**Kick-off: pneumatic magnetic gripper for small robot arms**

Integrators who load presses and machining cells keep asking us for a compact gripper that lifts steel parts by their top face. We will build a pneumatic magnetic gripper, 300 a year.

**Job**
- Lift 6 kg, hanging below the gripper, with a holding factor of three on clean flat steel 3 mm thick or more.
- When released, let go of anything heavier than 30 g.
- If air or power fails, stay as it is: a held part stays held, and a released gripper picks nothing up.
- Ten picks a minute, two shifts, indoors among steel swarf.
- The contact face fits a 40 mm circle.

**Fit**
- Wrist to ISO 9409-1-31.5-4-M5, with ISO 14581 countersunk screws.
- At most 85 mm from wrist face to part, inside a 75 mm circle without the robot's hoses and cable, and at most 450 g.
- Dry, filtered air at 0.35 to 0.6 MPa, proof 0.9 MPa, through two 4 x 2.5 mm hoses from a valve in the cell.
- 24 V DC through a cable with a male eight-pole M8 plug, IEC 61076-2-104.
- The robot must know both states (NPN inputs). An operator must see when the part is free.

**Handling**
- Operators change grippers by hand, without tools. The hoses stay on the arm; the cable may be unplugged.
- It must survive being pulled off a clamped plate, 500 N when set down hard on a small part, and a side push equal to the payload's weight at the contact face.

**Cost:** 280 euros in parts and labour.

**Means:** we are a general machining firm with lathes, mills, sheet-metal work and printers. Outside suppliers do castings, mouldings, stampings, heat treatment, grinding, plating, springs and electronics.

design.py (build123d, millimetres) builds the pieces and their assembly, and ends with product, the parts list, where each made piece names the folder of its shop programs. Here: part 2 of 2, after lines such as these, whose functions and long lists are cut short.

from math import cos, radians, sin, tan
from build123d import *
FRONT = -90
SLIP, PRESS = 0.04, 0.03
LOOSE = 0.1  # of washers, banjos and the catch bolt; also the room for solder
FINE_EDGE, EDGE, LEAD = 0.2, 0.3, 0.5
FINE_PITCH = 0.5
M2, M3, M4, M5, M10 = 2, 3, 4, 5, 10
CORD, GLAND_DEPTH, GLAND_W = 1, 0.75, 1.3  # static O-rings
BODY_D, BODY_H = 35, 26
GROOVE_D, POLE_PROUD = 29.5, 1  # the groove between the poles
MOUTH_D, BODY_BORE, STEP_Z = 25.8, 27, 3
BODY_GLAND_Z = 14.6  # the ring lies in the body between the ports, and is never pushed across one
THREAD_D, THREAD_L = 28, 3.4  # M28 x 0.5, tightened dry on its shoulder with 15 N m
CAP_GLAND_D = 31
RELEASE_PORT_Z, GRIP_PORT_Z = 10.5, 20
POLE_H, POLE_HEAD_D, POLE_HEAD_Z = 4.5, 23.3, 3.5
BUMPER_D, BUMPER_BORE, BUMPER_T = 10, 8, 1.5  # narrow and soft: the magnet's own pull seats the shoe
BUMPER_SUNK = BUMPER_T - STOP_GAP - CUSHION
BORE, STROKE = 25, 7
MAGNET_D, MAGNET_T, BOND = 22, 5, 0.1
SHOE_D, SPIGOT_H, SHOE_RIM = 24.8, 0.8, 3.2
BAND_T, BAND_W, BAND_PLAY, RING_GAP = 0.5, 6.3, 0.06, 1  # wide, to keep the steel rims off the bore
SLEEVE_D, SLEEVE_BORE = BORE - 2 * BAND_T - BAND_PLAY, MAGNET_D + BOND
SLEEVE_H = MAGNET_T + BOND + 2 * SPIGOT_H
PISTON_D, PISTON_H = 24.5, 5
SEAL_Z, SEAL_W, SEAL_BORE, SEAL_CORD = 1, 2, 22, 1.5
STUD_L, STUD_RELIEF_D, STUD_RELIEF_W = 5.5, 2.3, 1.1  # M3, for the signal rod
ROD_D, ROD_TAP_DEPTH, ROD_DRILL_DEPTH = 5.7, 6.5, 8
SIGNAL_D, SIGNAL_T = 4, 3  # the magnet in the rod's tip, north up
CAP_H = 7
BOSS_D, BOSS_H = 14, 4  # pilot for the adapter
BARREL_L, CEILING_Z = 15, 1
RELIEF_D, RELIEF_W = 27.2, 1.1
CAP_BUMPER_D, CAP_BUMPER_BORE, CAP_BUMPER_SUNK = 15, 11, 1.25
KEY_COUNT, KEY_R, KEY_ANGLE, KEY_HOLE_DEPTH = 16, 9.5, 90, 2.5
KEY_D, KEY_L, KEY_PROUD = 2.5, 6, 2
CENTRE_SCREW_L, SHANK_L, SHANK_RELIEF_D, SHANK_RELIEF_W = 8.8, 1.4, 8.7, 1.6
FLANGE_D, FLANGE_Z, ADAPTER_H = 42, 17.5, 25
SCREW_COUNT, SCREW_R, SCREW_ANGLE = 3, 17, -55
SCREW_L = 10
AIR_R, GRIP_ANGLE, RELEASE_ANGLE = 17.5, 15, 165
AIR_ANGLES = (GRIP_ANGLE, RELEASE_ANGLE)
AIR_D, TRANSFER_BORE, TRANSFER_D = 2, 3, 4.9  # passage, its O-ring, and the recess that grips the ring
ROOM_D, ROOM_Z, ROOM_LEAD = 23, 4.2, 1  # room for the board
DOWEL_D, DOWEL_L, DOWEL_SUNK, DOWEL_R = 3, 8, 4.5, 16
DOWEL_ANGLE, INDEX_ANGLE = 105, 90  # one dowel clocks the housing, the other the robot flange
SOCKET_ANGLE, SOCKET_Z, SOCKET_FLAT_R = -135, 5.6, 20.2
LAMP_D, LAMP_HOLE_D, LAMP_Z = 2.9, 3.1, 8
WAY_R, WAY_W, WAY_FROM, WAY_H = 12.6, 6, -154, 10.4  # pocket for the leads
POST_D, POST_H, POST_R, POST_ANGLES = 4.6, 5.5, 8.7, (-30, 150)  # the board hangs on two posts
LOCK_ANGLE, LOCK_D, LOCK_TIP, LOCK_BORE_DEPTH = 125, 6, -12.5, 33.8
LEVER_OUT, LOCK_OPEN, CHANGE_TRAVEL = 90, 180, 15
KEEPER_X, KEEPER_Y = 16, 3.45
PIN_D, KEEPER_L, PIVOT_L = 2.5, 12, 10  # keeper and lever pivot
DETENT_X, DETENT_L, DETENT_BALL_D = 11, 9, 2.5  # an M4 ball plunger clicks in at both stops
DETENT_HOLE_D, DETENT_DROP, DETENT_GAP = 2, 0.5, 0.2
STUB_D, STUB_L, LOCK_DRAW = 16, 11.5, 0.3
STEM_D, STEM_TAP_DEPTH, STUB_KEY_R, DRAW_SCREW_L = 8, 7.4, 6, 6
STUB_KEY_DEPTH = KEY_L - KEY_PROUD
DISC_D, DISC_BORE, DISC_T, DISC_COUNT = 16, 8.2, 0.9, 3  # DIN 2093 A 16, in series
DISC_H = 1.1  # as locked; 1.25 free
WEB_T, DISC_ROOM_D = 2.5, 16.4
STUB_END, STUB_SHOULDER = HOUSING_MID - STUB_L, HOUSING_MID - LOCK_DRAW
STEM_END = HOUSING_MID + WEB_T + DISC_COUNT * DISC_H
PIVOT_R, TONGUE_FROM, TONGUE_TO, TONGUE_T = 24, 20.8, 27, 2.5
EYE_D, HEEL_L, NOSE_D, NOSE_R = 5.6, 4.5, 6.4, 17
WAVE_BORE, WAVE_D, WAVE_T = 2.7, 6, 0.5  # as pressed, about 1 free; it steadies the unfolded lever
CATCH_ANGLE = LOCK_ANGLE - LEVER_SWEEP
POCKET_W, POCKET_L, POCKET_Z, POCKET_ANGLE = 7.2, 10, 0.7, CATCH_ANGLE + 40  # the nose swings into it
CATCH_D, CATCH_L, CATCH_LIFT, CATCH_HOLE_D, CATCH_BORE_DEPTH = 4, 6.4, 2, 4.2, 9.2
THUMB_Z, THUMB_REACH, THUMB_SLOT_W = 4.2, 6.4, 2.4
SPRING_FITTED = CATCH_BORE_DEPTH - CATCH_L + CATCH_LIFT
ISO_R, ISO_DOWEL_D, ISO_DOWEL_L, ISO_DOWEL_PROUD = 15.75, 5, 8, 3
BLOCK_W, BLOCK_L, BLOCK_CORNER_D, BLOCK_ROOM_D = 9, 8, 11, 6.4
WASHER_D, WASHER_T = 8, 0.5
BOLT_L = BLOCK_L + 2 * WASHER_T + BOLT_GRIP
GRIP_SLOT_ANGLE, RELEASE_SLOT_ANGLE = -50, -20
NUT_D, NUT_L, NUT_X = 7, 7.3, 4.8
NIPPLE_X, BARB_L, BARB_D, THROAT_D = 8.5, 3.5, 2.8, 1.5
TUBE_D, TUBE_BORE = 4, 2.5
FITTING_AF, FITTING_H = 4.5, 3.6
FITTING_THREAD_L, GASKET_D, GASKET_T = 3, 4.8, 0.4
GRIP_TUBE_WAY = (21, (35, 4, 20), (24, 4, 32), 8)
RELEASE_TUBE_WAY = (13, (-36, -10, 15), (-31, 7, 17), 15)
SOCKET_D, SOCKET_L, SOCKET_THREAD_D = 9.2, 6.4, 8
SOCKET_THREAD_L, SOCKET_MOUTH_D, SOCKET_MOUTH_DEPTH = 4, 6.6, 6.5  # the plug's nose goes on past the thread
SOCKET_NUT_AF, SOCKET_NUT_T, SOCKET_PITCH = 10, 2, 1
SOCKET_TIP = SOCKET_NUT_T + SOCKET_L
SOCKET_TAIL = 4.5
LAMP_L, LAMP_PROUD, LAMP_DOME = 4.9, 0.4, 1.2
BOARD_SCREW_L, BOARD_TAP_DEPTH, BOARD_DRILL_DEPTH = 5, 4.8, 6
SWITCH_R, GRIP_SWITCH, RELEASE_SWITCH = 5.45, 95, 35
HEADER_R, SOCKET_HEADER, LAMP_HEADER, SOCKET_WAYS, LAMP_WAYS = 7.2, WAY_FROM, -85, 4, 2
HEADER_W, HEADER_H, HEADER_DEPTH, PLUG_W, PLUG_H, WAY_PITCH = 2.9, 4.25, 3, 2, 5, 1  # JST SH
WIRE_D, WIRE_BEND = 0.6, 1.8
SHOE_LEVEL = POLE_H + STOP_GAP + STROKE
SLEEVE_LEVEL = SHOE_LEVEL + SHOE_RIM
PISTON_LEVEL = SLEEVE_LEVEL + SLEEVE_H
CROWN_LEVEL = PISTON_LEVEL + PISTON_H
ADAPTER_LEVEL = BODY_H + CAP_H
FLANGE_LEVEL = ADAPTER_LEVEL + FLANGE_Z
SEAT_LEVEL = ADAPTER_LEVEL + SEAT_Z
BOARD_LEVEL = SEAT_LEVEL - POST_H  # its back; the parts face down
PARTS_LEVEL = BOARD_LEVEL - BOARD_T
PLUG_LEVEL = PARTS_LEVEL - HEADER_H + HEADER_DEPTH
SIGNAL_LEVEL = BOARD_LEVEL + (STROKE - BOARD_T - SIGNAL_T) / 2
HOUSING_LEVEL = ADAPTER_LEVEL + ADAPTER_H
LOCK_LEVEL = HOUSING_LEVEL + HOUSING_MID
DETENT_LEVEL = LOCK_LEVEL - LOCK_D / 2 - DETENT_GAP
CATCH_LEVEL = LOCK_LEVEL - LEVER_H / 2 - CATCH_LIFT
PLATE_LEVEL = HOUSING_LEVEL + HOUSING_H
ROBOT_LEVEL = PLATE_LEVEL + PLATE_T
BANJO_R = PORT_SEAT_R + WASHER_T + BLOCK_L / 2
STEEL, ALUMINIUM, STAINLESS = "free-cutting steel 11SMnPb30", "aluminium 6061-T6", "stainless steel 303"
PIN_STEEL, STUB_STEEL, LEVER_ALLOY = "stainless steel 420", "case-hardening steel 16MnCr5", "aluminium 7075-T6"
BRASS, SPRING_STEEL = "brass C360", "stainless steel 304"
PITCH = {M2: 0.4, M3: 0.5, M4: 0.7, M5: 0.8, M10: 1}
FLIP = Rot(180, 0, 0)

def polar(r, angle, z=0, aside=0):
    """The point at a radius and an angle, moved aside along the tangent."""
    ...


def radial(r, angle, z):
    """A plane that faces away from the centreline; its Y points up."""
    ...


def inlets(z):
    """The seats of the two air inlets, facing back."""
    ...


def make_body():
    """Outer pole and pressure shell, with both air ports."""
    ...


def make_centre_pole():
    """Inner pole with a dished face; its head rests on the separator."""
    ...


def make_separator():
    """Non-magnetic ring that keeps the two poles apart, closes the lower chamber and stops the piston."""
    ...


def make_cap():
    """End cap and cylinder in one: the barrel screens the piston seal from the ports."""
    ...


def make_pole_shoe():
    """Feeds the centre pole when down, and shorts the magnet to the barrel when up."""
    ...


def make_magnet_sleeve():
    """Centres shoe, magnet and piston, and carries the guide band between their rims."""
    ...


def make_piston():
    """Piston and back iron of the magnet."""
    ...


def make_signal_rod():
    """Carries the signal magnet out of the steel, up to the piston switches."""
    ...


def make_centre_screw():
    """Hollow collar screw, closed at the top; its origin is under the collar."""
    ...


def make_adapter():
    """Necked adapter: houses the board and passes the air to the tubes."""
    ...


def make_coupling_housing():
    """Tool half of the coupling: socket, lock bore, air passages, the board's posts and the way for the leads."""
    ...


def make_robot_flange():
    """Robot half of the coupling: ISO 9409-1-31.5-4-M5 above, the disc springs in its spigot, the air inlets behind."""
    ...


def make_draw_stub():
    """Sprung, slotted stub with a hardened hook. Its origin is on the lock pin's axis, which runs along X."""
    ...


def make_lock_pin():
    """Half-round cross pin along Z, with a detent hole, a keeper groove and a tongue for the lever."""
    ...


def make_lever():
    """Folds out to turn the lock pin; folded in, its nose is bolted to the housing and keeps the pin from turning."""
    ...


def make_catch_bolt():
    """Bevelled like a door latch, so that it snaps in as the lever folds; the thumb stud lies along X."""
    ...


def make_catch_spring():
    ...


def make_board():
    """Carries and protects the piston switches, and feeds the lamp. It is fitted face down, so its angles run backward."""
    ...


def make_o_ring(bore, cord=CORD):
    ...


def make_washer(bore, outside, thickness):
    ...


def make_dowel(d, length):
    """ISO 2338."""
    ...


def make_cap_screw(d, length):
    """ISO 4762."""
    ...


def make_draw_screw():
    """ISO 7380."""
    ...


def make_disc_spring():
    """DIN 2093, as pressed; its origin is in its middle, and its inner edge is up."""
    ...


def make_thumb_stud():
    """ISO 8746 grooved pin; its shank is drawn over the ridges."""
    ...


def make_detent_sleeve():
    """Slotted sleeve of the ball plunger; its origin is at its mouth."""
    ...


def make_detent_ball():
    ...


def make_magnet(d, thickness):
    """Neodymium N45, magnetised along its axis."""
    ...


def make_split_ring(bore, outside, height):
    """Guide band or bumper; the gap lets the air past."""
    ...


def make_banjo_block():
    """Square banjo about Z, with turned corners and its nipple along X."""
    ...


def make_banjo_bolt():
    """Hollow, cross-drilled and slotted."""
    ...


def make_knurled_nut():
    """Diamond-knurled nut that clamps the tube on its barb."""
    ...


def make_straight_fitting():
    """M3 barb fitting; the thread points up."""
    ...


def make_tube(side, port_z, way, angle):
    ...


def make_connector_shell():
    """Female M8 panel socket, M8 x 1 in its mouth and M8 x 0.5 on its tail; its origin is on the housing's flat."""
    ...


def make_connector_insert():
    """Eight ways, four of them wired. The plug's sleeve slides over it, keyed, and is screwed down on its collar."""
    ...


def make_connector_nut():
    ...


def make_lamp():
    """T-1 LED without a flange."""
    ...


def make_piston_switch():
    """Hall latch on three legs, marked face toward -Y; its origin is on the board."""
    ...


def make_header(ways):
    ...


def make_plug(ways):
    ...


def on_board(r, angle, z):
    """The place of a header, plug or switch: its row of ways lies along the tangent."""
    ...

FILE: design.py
def leads(colours, r, angle, z, header):
    """Single cores side by side: from a part's tail down the pocket, past the board's edge and round into their plug."""
    edge, mouth = HEADER_R + 2 * WIRE_BEND, PLUG_LEVEL - PLUG_H
    course = [(r, angle, z, -1, 0), (WAY_R - LEAD, (angle + header) / 2, (z + SEAT_LEVEL) / 2, -0.3, -1),
              (edge, header, SEAT_LEVEL - ROOM_LEAD, 0, -1), (edge, header, mouth, 0, -1),
              (edge - WIRE_BEND, header, mouth - WIRE_BEND, -1, 0), (HEADER_R, header, mouth, 0, 1)]
    lanes = [(k - (len(colours) - 1) / 2) * WAY_PITCH for k in range(len(colours))]
    return [{"d": WIRE_D, "finish": f"{colour} plastic",
             "through": [["gripper", polar(radius, a, height, lane), polar(out, a, up)]
                         for radius, a, height, out, up in course]}
            for lane, colour in zip(lanes, colours)]


def copies(name, count):
    return [f"{name}-{k + 1}" for k in range(count)]


def put(names, way, travel):
    return {"put": [names] if isinstance(names, str) else names, "from": way, "travel": travel}


def thread(male, d, pitch, start, end):
    return {"male": male, "d": d, "pitch": pitch, "from": start, "to": end}


if __name__ == "__main__":
    transfer_ring = make_o_ring(TRANSFER_BORE)
    band = make_split_ring(SLEEVE_D, SLEEVE_D + 2 * BAND_T, BAND_W)
    sealing_washer = make_washer(M5 + LOOSE, WASHER_D, WASHER_T)
    gasket = make_washer(M3 + LOOSE, GASKET_D, GASKET_T)
    dowel, key_dowel, disc = make_dowel(DOWEL_D, DOWEL_L), make_dowel(KEY_D, KEY_L), make_disc_spring()
    flange_screw, board_screw = make_cap_screw(M3, SCREW_L), make_cap_screw(M2, BOARD_SCREW_L)
    block, bolt, nut, fitting = make_banjo_block(), make_banjo_bolt(), make_knurled_nut(), make_straight_fitting()
    switch = make_piston_switch()

    banjos = [Location(radial(BANJO_R, FRONT, GRIP_PORT_Z)),
              Location(radial(BANJO_R, FRONT, RELEASE_PORT_Z)) * Rot(0, 0, 180)]
    slots = zip(banjos, (GRIP_SLOT_ANGLE, RELEASE_SLOT_ANGLE))
    washer_places = [b * Pos(0, 0, z) for z in (-BLOCK_L / 2 - WASHER_T, BLOCK_L / 2) for b in banjos]
    transfer_places = [Pos(polar(AIR_R, a, z - GLAND_DEPTH / 2)) for z in (SEAT_LEVEL, PLATE_LEVEL) for a in AIR_ANGLES]
    ports = [Location(polar(AIR_R, a, FLANGE_LEVEL), (0, 0, a)) for a in AIR_ANGLES]
    ports += [Location(seat) * FLIP for seat in inlets(PLATE_LEVEL)]
    disc_places = [Location((0, 0, PLATE_LEVEL + WEB_T + (k + 0.5) * DISC_H), (180 * k, 0, 0)) for k in range(DISC_COUNT)]
    flange_circle = PolarLocations(SCREW_R, SCREW_COUNT, SCREW_ANGLE)
    catch = Location(polar(NOSE_R, CATCH_ANGLE, CATCH_LEVEL), (0, 0, CATCH_ANGLE))
    detent = Pos(polar(DETENT_X, LOCK_ANGLE, DETENT_LEVEL))
    connector_place = Location(radial(SOCKET_FLAT_R, SOCKET_ANGLE, HOUSING_LEVEL + SOCKET_Z))
    pivot = Location(polar(PIVOT_R, LOCK_ANGLE, LOCK_LEVEL), (0, 0, LOCK_ANGLE))

    assembly = Compound(children=[
        Location() * make_body(),  # Body-1
        Location() * make_centre_pole(),  # Centre pole-1
        Pos(0, 0, POLE_PROUD) * make_separator(),  # Separator-1
        Pos(0, 0, BODY_H) * make_cap(),  # Cap-1
        Pos(0, 0, BODY_GLAND_Z + GLAND_W / 2) * make_o_ring(BODY_BORE),  # Body O-ring-1
        Pos(0, 0, BODY_H - GLAND_DEPTH / 2) * make_o_ring(CAP_GLAND_D - 2 * CORD),  # Cap O-ring-1
        Pos(0, 0, POLE_H - BUMPER_SUNK) * make_split_ring(BUMPER_BORE, BUMPER_D - SLIP, BUMPER_T),  # Bumper-1
        Pos(0, 0, CROWN_LEVEL) * make_split_ring(CAP_BUMPER_BORE, CAP_BUMPER_D - SLIP, BUMPER_T),  # Cap bumper-1
        Pos(0, 0, SHOE_LEVEL) * make_pole_shoe(),  # Pole shoe-1
        Pos(0, 0, SLEEVE_LEVEL) * make_magnet_sleeve(),  # Magnet sleeve-1
        Pos(0, 0, SLEEVE_LEVEL + SPIGOT_H) * make_magnet(MAGNET_D, MAGNET_T),  # Magnet-1
        Pos(0, 0, SLEEVE_LEVEL + (SLEEVE_H - BAND_W) / 2) * band,  # Guide band-1
        Pos(0, 0, PISTON_LEVEL) * make_piston(),  # Piston-1
        Pos(0, 0, PISTON_LEVEL + SEAL_Z + SEAL_W / 2) * make_o_ring(SEAL_BORE, SEAL_CORD),  # Piston seal-1
        Pos(0, 0, CROWN_LEVEL) * make_signal_rod(),  # Signal rod-1
        Pos(0, 0, SIGNAL_LEVEL) * make_magnet(SIGNAL_D, SIGNAL_T),  # Signal magnet-1
        Pos(0, 0, ADAPTER_LEVEL) * make_adapter(),  # Adapter-1
        Pos(polar(KEY_R, KEY_ANGLE, ADAPTER_LEVEL - KEY_PROUD)) * key_dowel,  # Key dowel-1
        Pos(0, 0, ADAPTER_LEVEL + ROOM_Z) * make_centre_screw(),  # Centre screw-1
        Pos(0, 0, ADAPTER_LEVEL + BOSS_H - GLAND_W / 2) * make_o_ring(M10),  # Screw O-ring-1
        Pos(0, 0, BOARD_LEVEL) * FLIP * make_board(),  # Board-1
        *[Pos(polar(POST_R, a, PARTS_LEVEL)) * FLIP * board_screw for a in POST_ANGLES],  # Board screw
        on_board(SWITCH_R, GRIP_SWITCH, PARTS_LEVEL) * FLIP * switch,  # Piston switch-1
        on_board(SWITCH_R, RELEASE_SWITCH, BOARD_LEVEL) * switch,  # Piston switch-2
        on_board(HEADER_R, SOCKET_HEADER, PARTS_LEVEL) * FLIP * make_header(SOCKET_WAYS),  # Header-1
        on_board(HEADER_R, SOCKET_HEADER, PLUG_LEVEL) * FLIP * make_plug(SOCKET_WAYS),  # Plug-1
        on_board(HEADER_R, LAMP_HEADER, PARTS_LEVEL) * FLIP * make_header(LAMP_WAYS),  # Lamp header-1
        on_board(HEADER_R, LAMP_HEADER, PLUG_LEVEL) * FLIP * make_plug(LAMP_WAYS),  # Lamp plug-1
        Pos(0, 0, HOUSING_LEVEL) * make_coupling_housing(),  # Coupling housing-1
        *[Pos(0, 0, FLANGE_LEVEL) * p * FLIP * flange_screw for p in flange_circle],  # Flange screw
        Pos(polar(DOWEL_R, DOWEL_ANGLE, SEAT_LEVEL - DOWEL_SUNK)) * dowel,  # Dowel-1
        Pos(polar(DOWEL_R, INDEX_ANGLE, PLATE_LEVEL - DOWEL_SUNK)) * dowel,  # Dowel-2
        *[p * transfer_ring for p in transfer_places],  # Transfer O-ring
        connector_place * make_connector_shell(),  # Connector shell-1
        connector_place * make_connector_insert(),  # Connector insert-1
        connector_place * make_connector_nut(),  # Connector nut-1
        Location(radial(FLANGE_D / 2, FRONT, HOUSING_LEVEL + LAMP_Z)) * make_lamp(),  # Lamp-1
        Location(radial(0, LOCK_ANGLE, LOCK_LEVEL)) * make_lock_pin(),  # Lock pin-1
        Pos(polar(KEEPER_X, LOCK_ANGLE, SEAT_LEVEL + FINE_EDGE, KEEPER_Y)) * make_dowel(PIN_D, KEEPER_L),  # Keeper pin-1
        pivot * Pos(0, 0, -PIVOT_L / 2) * make_dowel(PIN_D, PIVOT_L),  # Pivot pin-1
        pivot * Pos(0, 0, TONGUE_T / 2) * make_washer(WAVE_BORE, WAVE_D, WAVE_T),  # Wave washer-1
        pivot * make_lever(),  # Lever-1
        catch * make_catch_bolt(),  # Catch bolt-1
        catch * Pos(0, 0, CATCH_L) * make_catch_spring(),  # Catch spring-1
        catch * Location(radial(THUMB_REACH, 0, THUMB_Z)) * make_thumb_stud(),  # Thumb stud-1
        detent * make_detent_sleeve(),  # Detent sleeve-1
        detent * Pos(0, 0, DETENT_GAP + DETENT_DROP) * make_detent_ball(),  # Detent ball-1
        Location((0, 0, LOCK_LEVEL), (0, 0, LOCK_ANGLE)) * make_draw_stub(),  # Draw stub-1
        Pos(polar(0, LOCK_ANGLE, LOCK_LEVEL + STUB_SHOULDER - STUB_KEY_DEPTH, -STUB_KEY_R)) * key_dowel,  # Key dowel-2
        *[p * disc for p in disc_places],  # Disc spring
        Pos(0, 0, LOCK_LEVEL + STEM_END) * make_draw_screw(),  # Draw screw-1
        Pos(0, 0, PLATE_LEVEL) * make_robot_flange(),  # Robot flange-1
        Pos(polar(ISO_R, FRONT, ROBOT_LEVEL + ISO_DOWEL_PROUD)) * FLIP * make_dowel(ISO_DOWEL_D, ISO_DOWEL_L),  # Robot dowel-1
        *[b * block for b in banjos],  # Banjo block
        *[b * Pos(0, 0, BLOCK_L / 2 + WASHER_T) * Rot(0, 0, a) * bolt for b, a in slots],  # Banjo bolt
        *[b * Location((NUT_X, 0, 0), (0, 90, 0)) * nut for b in banjos],  # Knurled nut
        *[p * sealing_washer for p in washer_places],  # Sealing washer
        *[p * Pos(0, 0, -GASKET_T) * gasket for p in ports],  # Fitting washer
        *[p * Pos(0, 0, -GASKET_T) * fitting for p in ports],  # Straight fitting
        Location() * make_tube(1, GRIP_PORT_Z, GRIP_TUBE_WAY, GRIP_ANGLE),  # Grip tube-1
        Location() * make_tube(-1, RELEASE_PORT_Z, RELEASE_TUBE_WAY, RELEASE_ANGLE),  # Release tube-1
    ])

    DARK_NICKEL, BLACK_ANODISED = "#4e4641 nickel", "#1d1d1f anodised"
    CONNECTOR = "M8 panel connector, female, 8 ways, 30 V 1.5 A, with flying leads"
    PLUNGER = "ball spring plunger M4 x 9, 4 to 8 N"
    ABOVE, BELOW, AHEAD, BEHIND = (0, 0, 1), (0, 0, -1), (0, -1, 0), (0, 1, 0)
    lock_axis = polar(1, LOCK_ANGLE)

    product = {
        "name": "Pneumatic magnetic gripper, 6 kg",
        "yearly": 300,
        "pieces": {
            "Body": {"folder": "body", "material": STEEL, "finish": DARK_NICKEL,
                     "threads": [thread(False, THREAD_D, FINE_PITCH, (0, 0, BODY_H), (0, 0, BODY_H - THREAD_L))]},
            "Cap": {"folder": "cap", "material": STEEL, "finish": DARK_NICKEL,
                    "threads": [thread(True, THREAD_D, FINE_PITCH, (0, 0, -RELIEF_W), (0, 0, -THREAD_L)),
                                thread(False, M10, PITCH[M10], (0, 0, CAP_H + BOSS_H - GLAND_W),
                                       (0, 0, CEILING_Z + CAP_BUMPER_SUNK))]},
            "Centre pole": {"folder": "centre_pole", "material": STEEL, "finish": "nickel"},
            "Separator": {"folder": "separator", "material": BRASS, "finish": "nickel"},
            "Pole shoe": {"folder": "pole_shoe", "material": STEEL, "finish": "nickel"},
            "Magnet sleeve": {"folder": "magnet_sleeve", "material": ALUMINIUM, "finish": "aluminium"},
            "Piston": {"folder": "piston", "material": STEEL, "finish": "nickel",
                       "threads": [thread(True, M3, PITCH[M3], (0, 0, PISTON_H + STUD_RELIEF_W),
                                          (0, 0, PISTON_H + STUD_L))]},
            "Signal rod": {"folder": "signal_rod", "material": ALUMINIUM, "finish": "aluminium",
                           "threads": [thread(False, M3, PITCH[M3], (0, 0, 0), (0, 0, ROD_TAP_DEPTH))]},
            "Centre screw": {"folder": "centre_screw", "material": STAINLESS, "finish": "stainless steel",
                             "threads": [thread(True, M10, PITCH[M10], (0, 0, -SHANK_L - SHANK_RELIEF_W),
                                                (0, 0, -CENTRE_SCREW_L))]},
            "Adapter": {"folder": "adapter", "material": ALUMINIUM, "finish": "aluminium"},
            "Coupling housing": {"folder": "coupling_housing", "material": ALUMINIUM, "finish": BLACK_ANODISED,
                                 "threads": [thread(False, SOCKET_THREAD_D, FINE_PITCH,
                                                    polar(SOCKET_FLAT_R, SOCKET_ANGLE, SOCKET_Z),
                                                    polar(WAY_R, SOCKET_ANGLE, SOCKET_Z))]},
            "Robot flange": {"folder": "robot_flange", "material": ALUMINIUM, "finish": BLACK_ANODISED},
            "Lock pin": {"folder": "lock_pin", "material": PIN_STEEL, "finish": "stainless steel"},
            "Lever": {"folder": "lever", "material": LEVER_ALLOY, "finish": BLACK_ANODISED},
            "Draw stub": {"folder": "draw_stub", "material": STUB_STEEL, "finish": "blackened steel"},
            "Catch bolt": {"folder": "catch_bolt", "material": STAINLESS, "finish": "stainless steel"},
            "Catch spring": {"folder": "catch_spring", "material": SPRING_STEEL, "finish": "stainless steel"},
            "Board": {"folder": "board", "material": "FR4", "finish": "green plastic"},
            "Magnet": {"bought": "MAGNET 22x5"},
            "Signal magnet": {"bought": "MAGNET 4x3"},
            "Piston seal": {"bought": "ORING 22x1.5", "material": "rubber NBR"},
            "Screw O-ring": {"bought": "ORING 10x1", "material": "rubber NBR"},
            "Body O-ring": {"bought": "ORING 27x1", "material": "rubber NBR"},
            "Cap O-ring": {"bought": "ORING 29x1", "material": "rubber NBR"},
            "Transfer O-ring": {"bought": "ORING 3x1", "material": "rubber NBR"},
            "Guide band": {"bought": "filled PTFE guide strip 6.3 x 0.5", "material": "PTFE",
                           "finish": "brown plastic", "flexible": True},
            "Bumper": {"bought": "polyurethane bumper ring 10 x 8 x 1.5, slit, 70 Shore A", "material": "TPU",
                       "finish": "yellow rubber"},
            "Cap bumper": {"bought": "polyurethane bumper ring 15 x 11 x 1.5, slit, 90 Shore A", "material": "TPU",
                           "finish": "yellow rubber"},
            "Draw screw": {"bought": "ISO7380 M5x6"},
            "Disc spring": {"bought": "disc spring DIN 2093 A 16 (16 x 8.2 x 0.9, 1.25 free)", "material": "spring steel",
                            "finish": "blackened steel"},
            "Thumb stud": {"bought": "round-head grooved pin 2 x 8, ISO 8746", "material": STAINLESS,
                           "finish": "stainless steel"},
            "Detent sleeve": {"bought": PLUNGER, "material": STAINLESS, "finish": "stainless steel",
                              "threads": [thread(True, M4, PITCH[M4], (0, 0, 0), (0, 0, -DETENT_L))]},
            "Detent ball": {"bought": PLUNGER, "material": "bearing steel 100Cr6", "finish": "steel"},
            "Flange screw": {"bought": "ISO4762 M3x10", "finish": "zinc steel"},
            "Board screw": {"bought": "ISO4762 M2x5"},
            "Robot dowel": {"bought": "ISO2338 5x8", "finish": "blackened steel"},
            "Dowel": {"bought": "ISO2338 3x8"},
            "Key dowel": {"bought": "ISO2338 2.5x6"},
            "Keeper pin": {"bought": "ISO2338 2.5x12"},
            "Pivot pin": {"bought": "ISO2338 2.5x10"},
            "Wave washer": {"bought": "DIN137 M2.5"},
            "Banjo block": {"bought": "banjo ring M5 for 4 x 2.5 tube", "material": "brass C360",
                            "finish": "#7d756c nickel",
                            "threads": [thread(True, M5, FINE_PITCH, (BLOCK_W / 2, 0, 0), (NIPPLE_X, 0, 0))]},
            "Banjo bolt": {"bought": "slotted banjo bolt M5", "material": "brass C360", "finish": "#2a2724 nickel",
                           "threads": [thread(True, M5, PITCH[M5], (0, 0, -BLOCK_L), (0, 0, -BOLT_L))]},
            "Knurled nut": {"bought": "knurled union nut for 4 mm tube", "material": "brass C360", "finish": "nickel",
                            "threads": [thread(False, M5, FINE_PITCH, (0, 0, 0), (0, 0, NIPPLE_X - NUT_X + LEAD))]},
            "Sealing washer": {"bought": "M5 sealing washer 5 x 8 x 0.5, stainless steel with a nitrile film",
                               "material": "stainless steel 304", "finish": "dark grey paint"},
            "Fitting washer": {"bought": "polyamide sealing washer 3 x 4.8 x 0.4", "material": "PA6",
                               "finish": "grey plastic"},
            "Straight fitting": {"bought": "barb fitting M3 for 4 x 2.5 tube", "material": "brass C360",
                                 "finish": "nickel",
                                 "threads": [thread(True, M3, PITCH[M3], (0, 0, 0), (0, 0, FITTING_THREAD_L))]},
            "Grip tube": {"bought": "polyurethane air tube 4 x 2.5", "material": "TPU", "finish": "#d2cec4 plastic",
                          "flexible": True, "tube": TUBE_D},
            "Release tube": {"bought": "polyurethane air tube 4 x 2.5", "material": "TPU", "finish": "#d2cec4 plastic",
                             "flexible": True, "tube": TUBE_D},
            "Connector shell": {"bought": CONNECTOR, "material": "brass C360", "finish": "nickel",
                                "threads": [thread(True, SOCKET_THREAD_D, FINE_PITCH, (0, 0, SOCKET_NUT_T + EDGE),
                                                   (0, 0, -SOCKET_TAIL)),
                                            thread(False, SOCKET_THREAD_D, SOCKET_PITCH, (0, 0, SOCKET_TIP),
                                                   (0, 0, SOCKET_TIP - SOCKET_THREAD_L))]},
            "Connector insert": {"bought": CONNECTOR, "material": "PA6", "finish": "black plastic"},
            "Connector nut": {"bought": "panel nut M8 x 0.5, 10 across flats", "material": "brass C360",
                              "finish": "nickel",
                              "threads": [thread(False, SOCKET_THREAD_D, FINE_PITCH, (0, 0, 0), (0, 0, SOCKET_NUT_T))]},
            "Lamp": {"bought": "red LED indicator 3 mm, 2 V 2 mA, with flying leads", "material": "PC",
                     "finish": "#c8202e plastic"},
            "Piston switch": {"bought": "Hall latch DRV5013ADQLPG, open drain, 24 V 3 mA", "material": "bakelite",
                              "finish": "black plastic"},
            "Header": {"bought": "JST BM04B-SRSS-TB header, 50 V 1 A", "material": "PA6", "finish": "#e4dcc4 plastic"},
            "Lamp header": {"bought": "JST BM02B-SRSS-TB header, 50 V 1 A", "material": "PA6",
                            "finish": "#e4dcc4 plastic"},
            "Plug": {"bought": "JST SHR-04V-S plug, 50 V 1 A", "material": "PA6", "finish": "white plastic"},
            "Lamp plug": {"bought": "JST SHR-02V-S plug, 50 V 1 A", "material": "PA6", "finish": "white plastic"},
        },
        "bodies": {
            "gripper": ["Body-1"],
            "robot half": ["Robot flange-1", "Robot dowel-1", *copies("Disc spring", DISC_COUNT),
                           "Fitting washer-3", "Fitting washer-4", "Straight fitting-3", "Straight fitting-4"],
            "draw stub": ["Draw stub-1", "Key dowel-2", "Draw screw-1"],
            "magnet": ["Pole shoe-1", "Magnet sleeve-1", "Magnet-1", "Guide band-1", "Piston-1", "Piston seal-1",
                       "Signal rod-1", "Signal magnet-1"],
            "lock pin": ["Lock pin-1"],
            "detent ball": ["Detent ball-1"],
            "lever": ["Lever-1", "Pivot pin-1", "Wave washer-1", "Catch spring-1"],
            "catch": ["Catch bolt-1", "Thumb stud-1"],
        },
        "joins": [
            ["Separator-1", "Body-1", "solder"], ["Centre pole-1", "Separator-1", "solder"],
            ["Bumper-1", "Centre pole-1", "glue"], ["Cap bumper-1", "Cap-1", "glue"],
            ["Signal magnet-1", "Signal rod-1", "glue"], ["Thumb stud-1", "Catch bolt-1", "press"],
            ["Key dowel-1", "Adapter-1", "press"], ["Key dowel-2", "Draw stub-1", "press"],
            ["Pole shoe-1", "Magnet sleeve-1", "glue"], ["Piston-1", "Magnet sleeve-1", "glue"],
            ["Magnet-1", "Pole shoe-1", "glue"], ["Magnet-1", "Piston-1", "glue"],
            ["Dowel-1", "Adapter-1", "press"], ["Dowel-2", "Coupling housing-1", "press"],
            ["Robot dowel-1", "Robot flange-1", "press"],
            ["Keeper pin-1", "Coupling housing-1", "press"], ["Pivot pin-1", "Lever-1", "press"],
            ["Lamp-1", "Coupling housing-1", "glue"], ["Connector insert-1", "Connector shell-1", "press"],
            # The rings that lie open at a tool change are 0.1 larger than their recesses.
            ["Transfer O-ring-3", "Coupling housing-1", "press"], ["Transfer O-ring-4", "Coupling housing-1", "press"],
            *[[part, "Board-1", "solder"] for part in ("Header-1", "Lamp header-1", *copies("Piston switch", 2))],
            # The plugs hold by friction and pull out again
            ["Plug-1", "Header-1", "press"], ["Lamp plug-1", "Lamp header-1", "press"],
            # The tubes stretch over barbs, and at the banjos a nut clamps them too
            ["Grip tube-1", "Banjo block-1", "press"], ["Grip tube-1", "Straight fitting-1", "press"],
            ["Release tube-1", "Banjo block-2", "press"], ["Release tube-1", "Straight fitting-2", "press"],
        ],
        "joints": [
            {"name": "magnet", "type": "slide", "on": "gripper", "moves": "magnet",
             "at": (0, 0, PISTON_LEVEL), "axis": BELOW, "range": [0, STROKE]},
            # The greased lock is worked by hand, to change the tool: lift the catch, unfold the lever, turn it downward.
            {"name": "lock", "type": "hinge", "on": "gripper", "moves": "lock pin", "at": (0, 0, LOCK_LEVEL),
             "axis": lock_axis, "range": [0, LOCK_OPEN], "after": {"catch": CATCH_LIFT, "lever": LEVER_OUT},
             "holds_by": ["Detent ball-1", "Lock pin-1"]},
            {"name": "lever", "type": "hinge", "on": "lock pin", "moves": "lever", "at": tuple(pivot.position),
             "axis": ABOVE, "range": [0, LEVER_OUT], "after": {"catch": CATCH_LIFT},
             "holds_by": ["Catch bolt-1", "Coupling housing-1"]},
            {"name": "catch", "type": "slide", "on": "lever", "moves": "catch", "at": tuple(catch.position),
             "axis": ABOVE, "range": [0, CATCH_LIFT]},
            {"name": "detent", "type": "slide", "on": "gripper", "moves": "detent ball", "at": tuple(detent.position),
             "axis": BELOW, "range": [0, DETENT_DROP + DETENT_GAP]},
            {"name": "tool change", "type": "slide", "on": "gripper", "moves": "robot half", "at": (0, 0, PLATE_LEVEL),
             "axis": ABOVE, "range": [0, CHANGE_TRAVEL], "comes_out": True,
             "after": {"catch": CATCH_LIFT, "lever": LEVER_OUT, "lock": LOCK_OPEN},
             "holds_by": ["Lock pin-1", "Draw stub-1"]},
            {"name": "draw", "type": "slide", "on": "robot half", "moves": "draw stub", "at": (0, 0, PLATE_LEVEL),
             "axis": ABOVE, "range": [0, LOCK_DRAW]},
        ],
        "followers": [{"joint": "detent", "between": ["Detent ball-1", "Lock pin-1"], "toward": -1},
                      {"joint": "draw", "between": ["Draw stub-1", "Lock pin-1"], "toward": 1}],

        "springs": [{"copy": "Catch spring-1", "from": ["catch", polar(NOSE_R, CATCH_ANGLE, CATCH_LEVEL + CATCH_L)],
                     "to": ["lever", polar(NOSE_R, CATCH_ANGLE, CATCH_LEVEL + CATCH_L + SPRING_FITTED)]}],
        "stops": [{"joint": "magnet", "at": 0, "between": ["Piston-1", "Cap bumper-1"]},
                  {"joint": "magnet", "at": STROKE, "between": ["Pole shoe-1", "Separator-1"]},
                  *[{"joint": "lock", "at": end, "between": ["Lock pin-1", "Keeper pin-1"]} for end in (0, LOCK_OPEN)],
                  *[{"joint": "catch", "at": end, "between": ["Thumb stud-1", "Lever-1"]} for end in (0, CATCH_LIFT)],
                  {"joint": "lever", "at": LEVER_OUT, "between": ["Lever-1", "Lock pin-1"]},
                  {"joint": "draw", "at": LOCK_DRAW, "between": ["Draw stub-1", "Robot flange-1"]},
                  {"joint": "tool change", "at": 0, "between": ["Robot flange-1", "Coupling housing-1"]}],
        # The 25 mm piston gives 172 N at 0.35 MPa, 245 N at 0.5 and 294 N at 0.6; throttles at the valve set its speed.
        "drives": [{"joint": "magnet", "by": ["Cap-1", "Piston-1"], "rated": 245, "peak": 294, "speed": 50}],
        # Calculated, not measured: the poles hold 230 N on 6 mm plate, 190 N on 2 mm plate, and 0.2 N when off.
        "tools": [{"on": "Centre pole-1", "at": (0, 0, 0), "payload_kg": 6}],
        # Supply: one rail, 24 V DC, 8 mA, from the robot's tool outlet through the M8 connector to J1
        #   (brown 24 V, blue 0 V), behind a 50 mA resettable fuse and a reverse diode.
        # Piston switches: U1 and U2 on the board, 3 mA each. Their NPN outputs (30 mA) go through J1 to two inputs of
        #   the robot: black says "magnet down", white "magnet withdrawn". A stuck piston or a broken lead gives neither.
        # Lamp: J2, 2 mA into the output of U2.
        # Drive: air at 0.35 to 0.6 MPa from a 5/2 double-solenoid valve in the cell. The cell's stop button
        #   leaves the valve as it is, and the magnet stays at either end without air.
        "cables": [
            *leads(("brown", "black", "blue", "white"), SOCKET_FLAT_R - SOCKET_TAIL, SOCKET_ANGLE,
                   HOUSING_LEVEL + SOCKET_Z, SOCKET_HEADER),
            *leads(("black", "red"), FLANGE_D / 2 - LAMP_L, FRONT, HOUSING_LEVEL + LAMP_Z, LAMP_HEADER),
        ],
        "order": [
            {"group": "piston", "steps": [
                {"put": ["Pole shoe-1"]}, put("Magnet sleeve-1", ABOVE, 10), put("Magnet-1", ABOVE, 15),
                put("Piston-1", ABOVE, 10), put("Piston seal-1", ABOVE, 15),
                {"put": ["Guide band-1"], "in_place": "wound"},
                put("Signal rod-1", ABOVE, 10), put("Signal magnet-1", ABOVE, 10)]},
            {"group": "cylinder", "steps": [
                {"put": ["Cap-1"]}, put("Cap bumper-1", BELOW, 25), put("@piston", BELOW, 50)]},
            {"group": "adapter", "steps": [
                {"put": ["Adapter-1"]}, put(["Key dowel-1", "Dowel-1"], ABOVE, 30),
                put(copies("Fitting washer", 2), BELOW, 6), put(copies("Straight fitting", 2), BELOW, 4)]},
            # The ring goes over the thread on a fitting cone.
            {"group": "centre screw", "steps": [{"put": ["Centre screw-1"]}, put("Screw O-ring-1", BELOW, 15)]},
            {"group": "board", "steps": [
                {"put": ["Board-1"]}, put(["Header-1", "Lamp header-1", "Piston switch-1"], BELOW, 10),
                put("Piston switch-2", ABOVE, 10)]},
            {"group": "robot half", "steps": [
                {"put": ["Draw stub-1"]}, put("Key dowel-2", ABOVE, 15), put("Robot flange-1", ABOVE, 10),
                *[put(name, ABOVE, 10) for name in copies("Disc spring", DISC_COUNT)],
                put("Draw screw-1", ABOVE, 15), put("Robot dowel-1", ABOVE, 10),
                put(["Fitting washer-3", "Fitting washer-4"], BEHIND, 10),
                put(["Straight fitting-3", "Straight fitting-4"], BEHIND, 10)]},
            {"group": "coupling", "steps": [
                {"put": ["Coupling housing-1"]}, put("Dowel-2", ABOVE, 10), put("Lamp-1", AHEAD, 10),
                put("Connector nut-1", polar(1, SOCKET_ANGLE), 10),
                put(["Connector shell-1", "Connector insert-1"], polar(1, SOCKET_ANGLE), 15),
                put(["Transfer O-ring-3", "Transfer O-ring-4"], ABOVE, 10), put("@robot half", ABOVE, 20),
                # A press on the draw screw holds the stub down while the pin goes in.
                put("Lock pin-1", lock_axis, 45), put("Keeper pin-1", BELOW, 25),
                put(["Detent sleeve-1", "Detent ball-1"], BELOW, 15),
                put("Lever-1", polar(1, POCKET_ANGLE), 20), put("Wave washer-1", lock_axis, 10),
                put("Pivot pin-1", BELOW, 25), put("Catch spring-1", BELOW, 25), put("Catch bolt-1", BELOW, 20),
                put("Thumb stud-1", polar(1, CATCH_ANGLE), 15),
                # Board and plugs go on in the open, with the housing upside down; no lead crosses to the adapter.
                put("@board", BELOW, 15), put(copies("Board screw", 2), BELOW, 15),
                put(["Plug-1", "Lamp plug-1"], BELOW, 10)]},
            {"put": ["Body-1"]}, put("Separator-1", ABOVE, 30), put("Centre pole-1", ABOVE, 30),
            put("Bumper-1", ABOVE, 30),
            # The body's ring goes in folded, clear of the ports, and springs into its groove.
            put("Body O-ring-1", ABOVE, 15), put("Cap O-ring-1", ABOVE, 10), put("@cylinder", ABOVE, 25),
            put("@adapter", ABOVE, 30), put("@centre screw", ABOVE, 35),
            put(["Transfer O-ring-1", "Transfer O-ring-2"], ABOVE, 10), put("@coupling", ABOVE, 25),
            # The body lies under the flange screws: a ball-end driver, leaning 10 degrees, tightens them.
            *[{"put": [name], "path": [(0, 0, -SCREW_L - EDGE), tuple(place.position)]}
              for name, place in zip(copies("Flange screw", SCREW_COUNT), flange_circle)],
            put(["Sealing washer-1", "Sealing washer-2"], AHEAD, 10), put(copies("Banjo block", 2), AHEAD, 10),
            put(["Sealing washer-3", "Sealing washer-4"], AHEAD, 10), put(copies("Banjo bolt", 2), AHEAD, 20),
            # Each nut is slipped on its tube first, and tightened once the tube is pushed on its barbs
            put("Knurled nut-1", (1, 0, 0), 15), put("Knurled nut-2", (-1, 0, 0), 15),
            {"put": ["Grip tube-1"], "in_place": "threaded"}, {"put": ["Release tube-1"], "in_place": "threaded"},
        ],
        "show": [
            {"move": {"magnet": STROKE}, "seconds": 1}, {"move": {"magnet": 0}, "seconds": 1},
            {"move": {"catch": CATCH_LIFT}, "seconds": 0.2}, {"move": {"lever": LEVER_OUT}, "seconds": 0.4},
            {"move": {"lock": LOCK_OPEN}, "seconds": 0.6},
            {"move": {"tool change": CHANGE_TRAVEL}, "seconds": 0.6}, {"move": {"tool change": 0}, "seconds": 0.6},
            {"move": {"lock": 0}, "seconds": 0.6}, {"move": {"lever": 0}, "seconds": 0.4},
            {"move": {"catch": 0}, "seconds": 0.2},
            {"move": {"magnet": STROKE}, "seconds": 1},
        ],
        "carries": [{"on": ["Centre pole-1", "Body-1"], "newtons": 59}],
        "stands": False,
        "mounted": ["Robot flange-1"],
        "part_of": "robot arm",
        "spec": {
            "grams": 370,
            "volts": 24,
            "mates": [["Robot flange-1", f"PCD {2 * ISO_R}"], ["Connector shell-1", "M8x1"]],
            "work": [{"drive": "magnet", "by": "fluid", "out": "magnet", "travel": STROKE, "newtons": 135, "rated": 245}],
            "loads": [{"on": "Body-1", "newtons": 345, "way": BELOW, "at": (0, 0, 0)},  # torn off a fixed plate
                      {"on": "Centre pole-1", "newtons": 500, "way": ABOVE},  # set down hard on a small part
                      {"joint": "lever", "newtons": 100},
                      {"on": "Body-1", "newtons": 59, "way": (1, 0, 0), "at": (0, 0, 0)},
                      {"in": "Body-1", "bar": 9}, {"in": "Cap-1", "bar": 9}],
            "flows": [{"of": "air", "bar": 6, "in": tuple(seat.offset(FITTING_H + BARB_L).origin), "out": chamber,
                       "open": {"magnet": STROKE / 2}, "bore": 0.8}
                      for seat, chamber in zip(inlets(PLATE_LEVEL),
                                               ((BUMPER_D, 0, BODY_H - 1), (BUMPER_D, 0, POLE_H + 2)))],
        },
    }
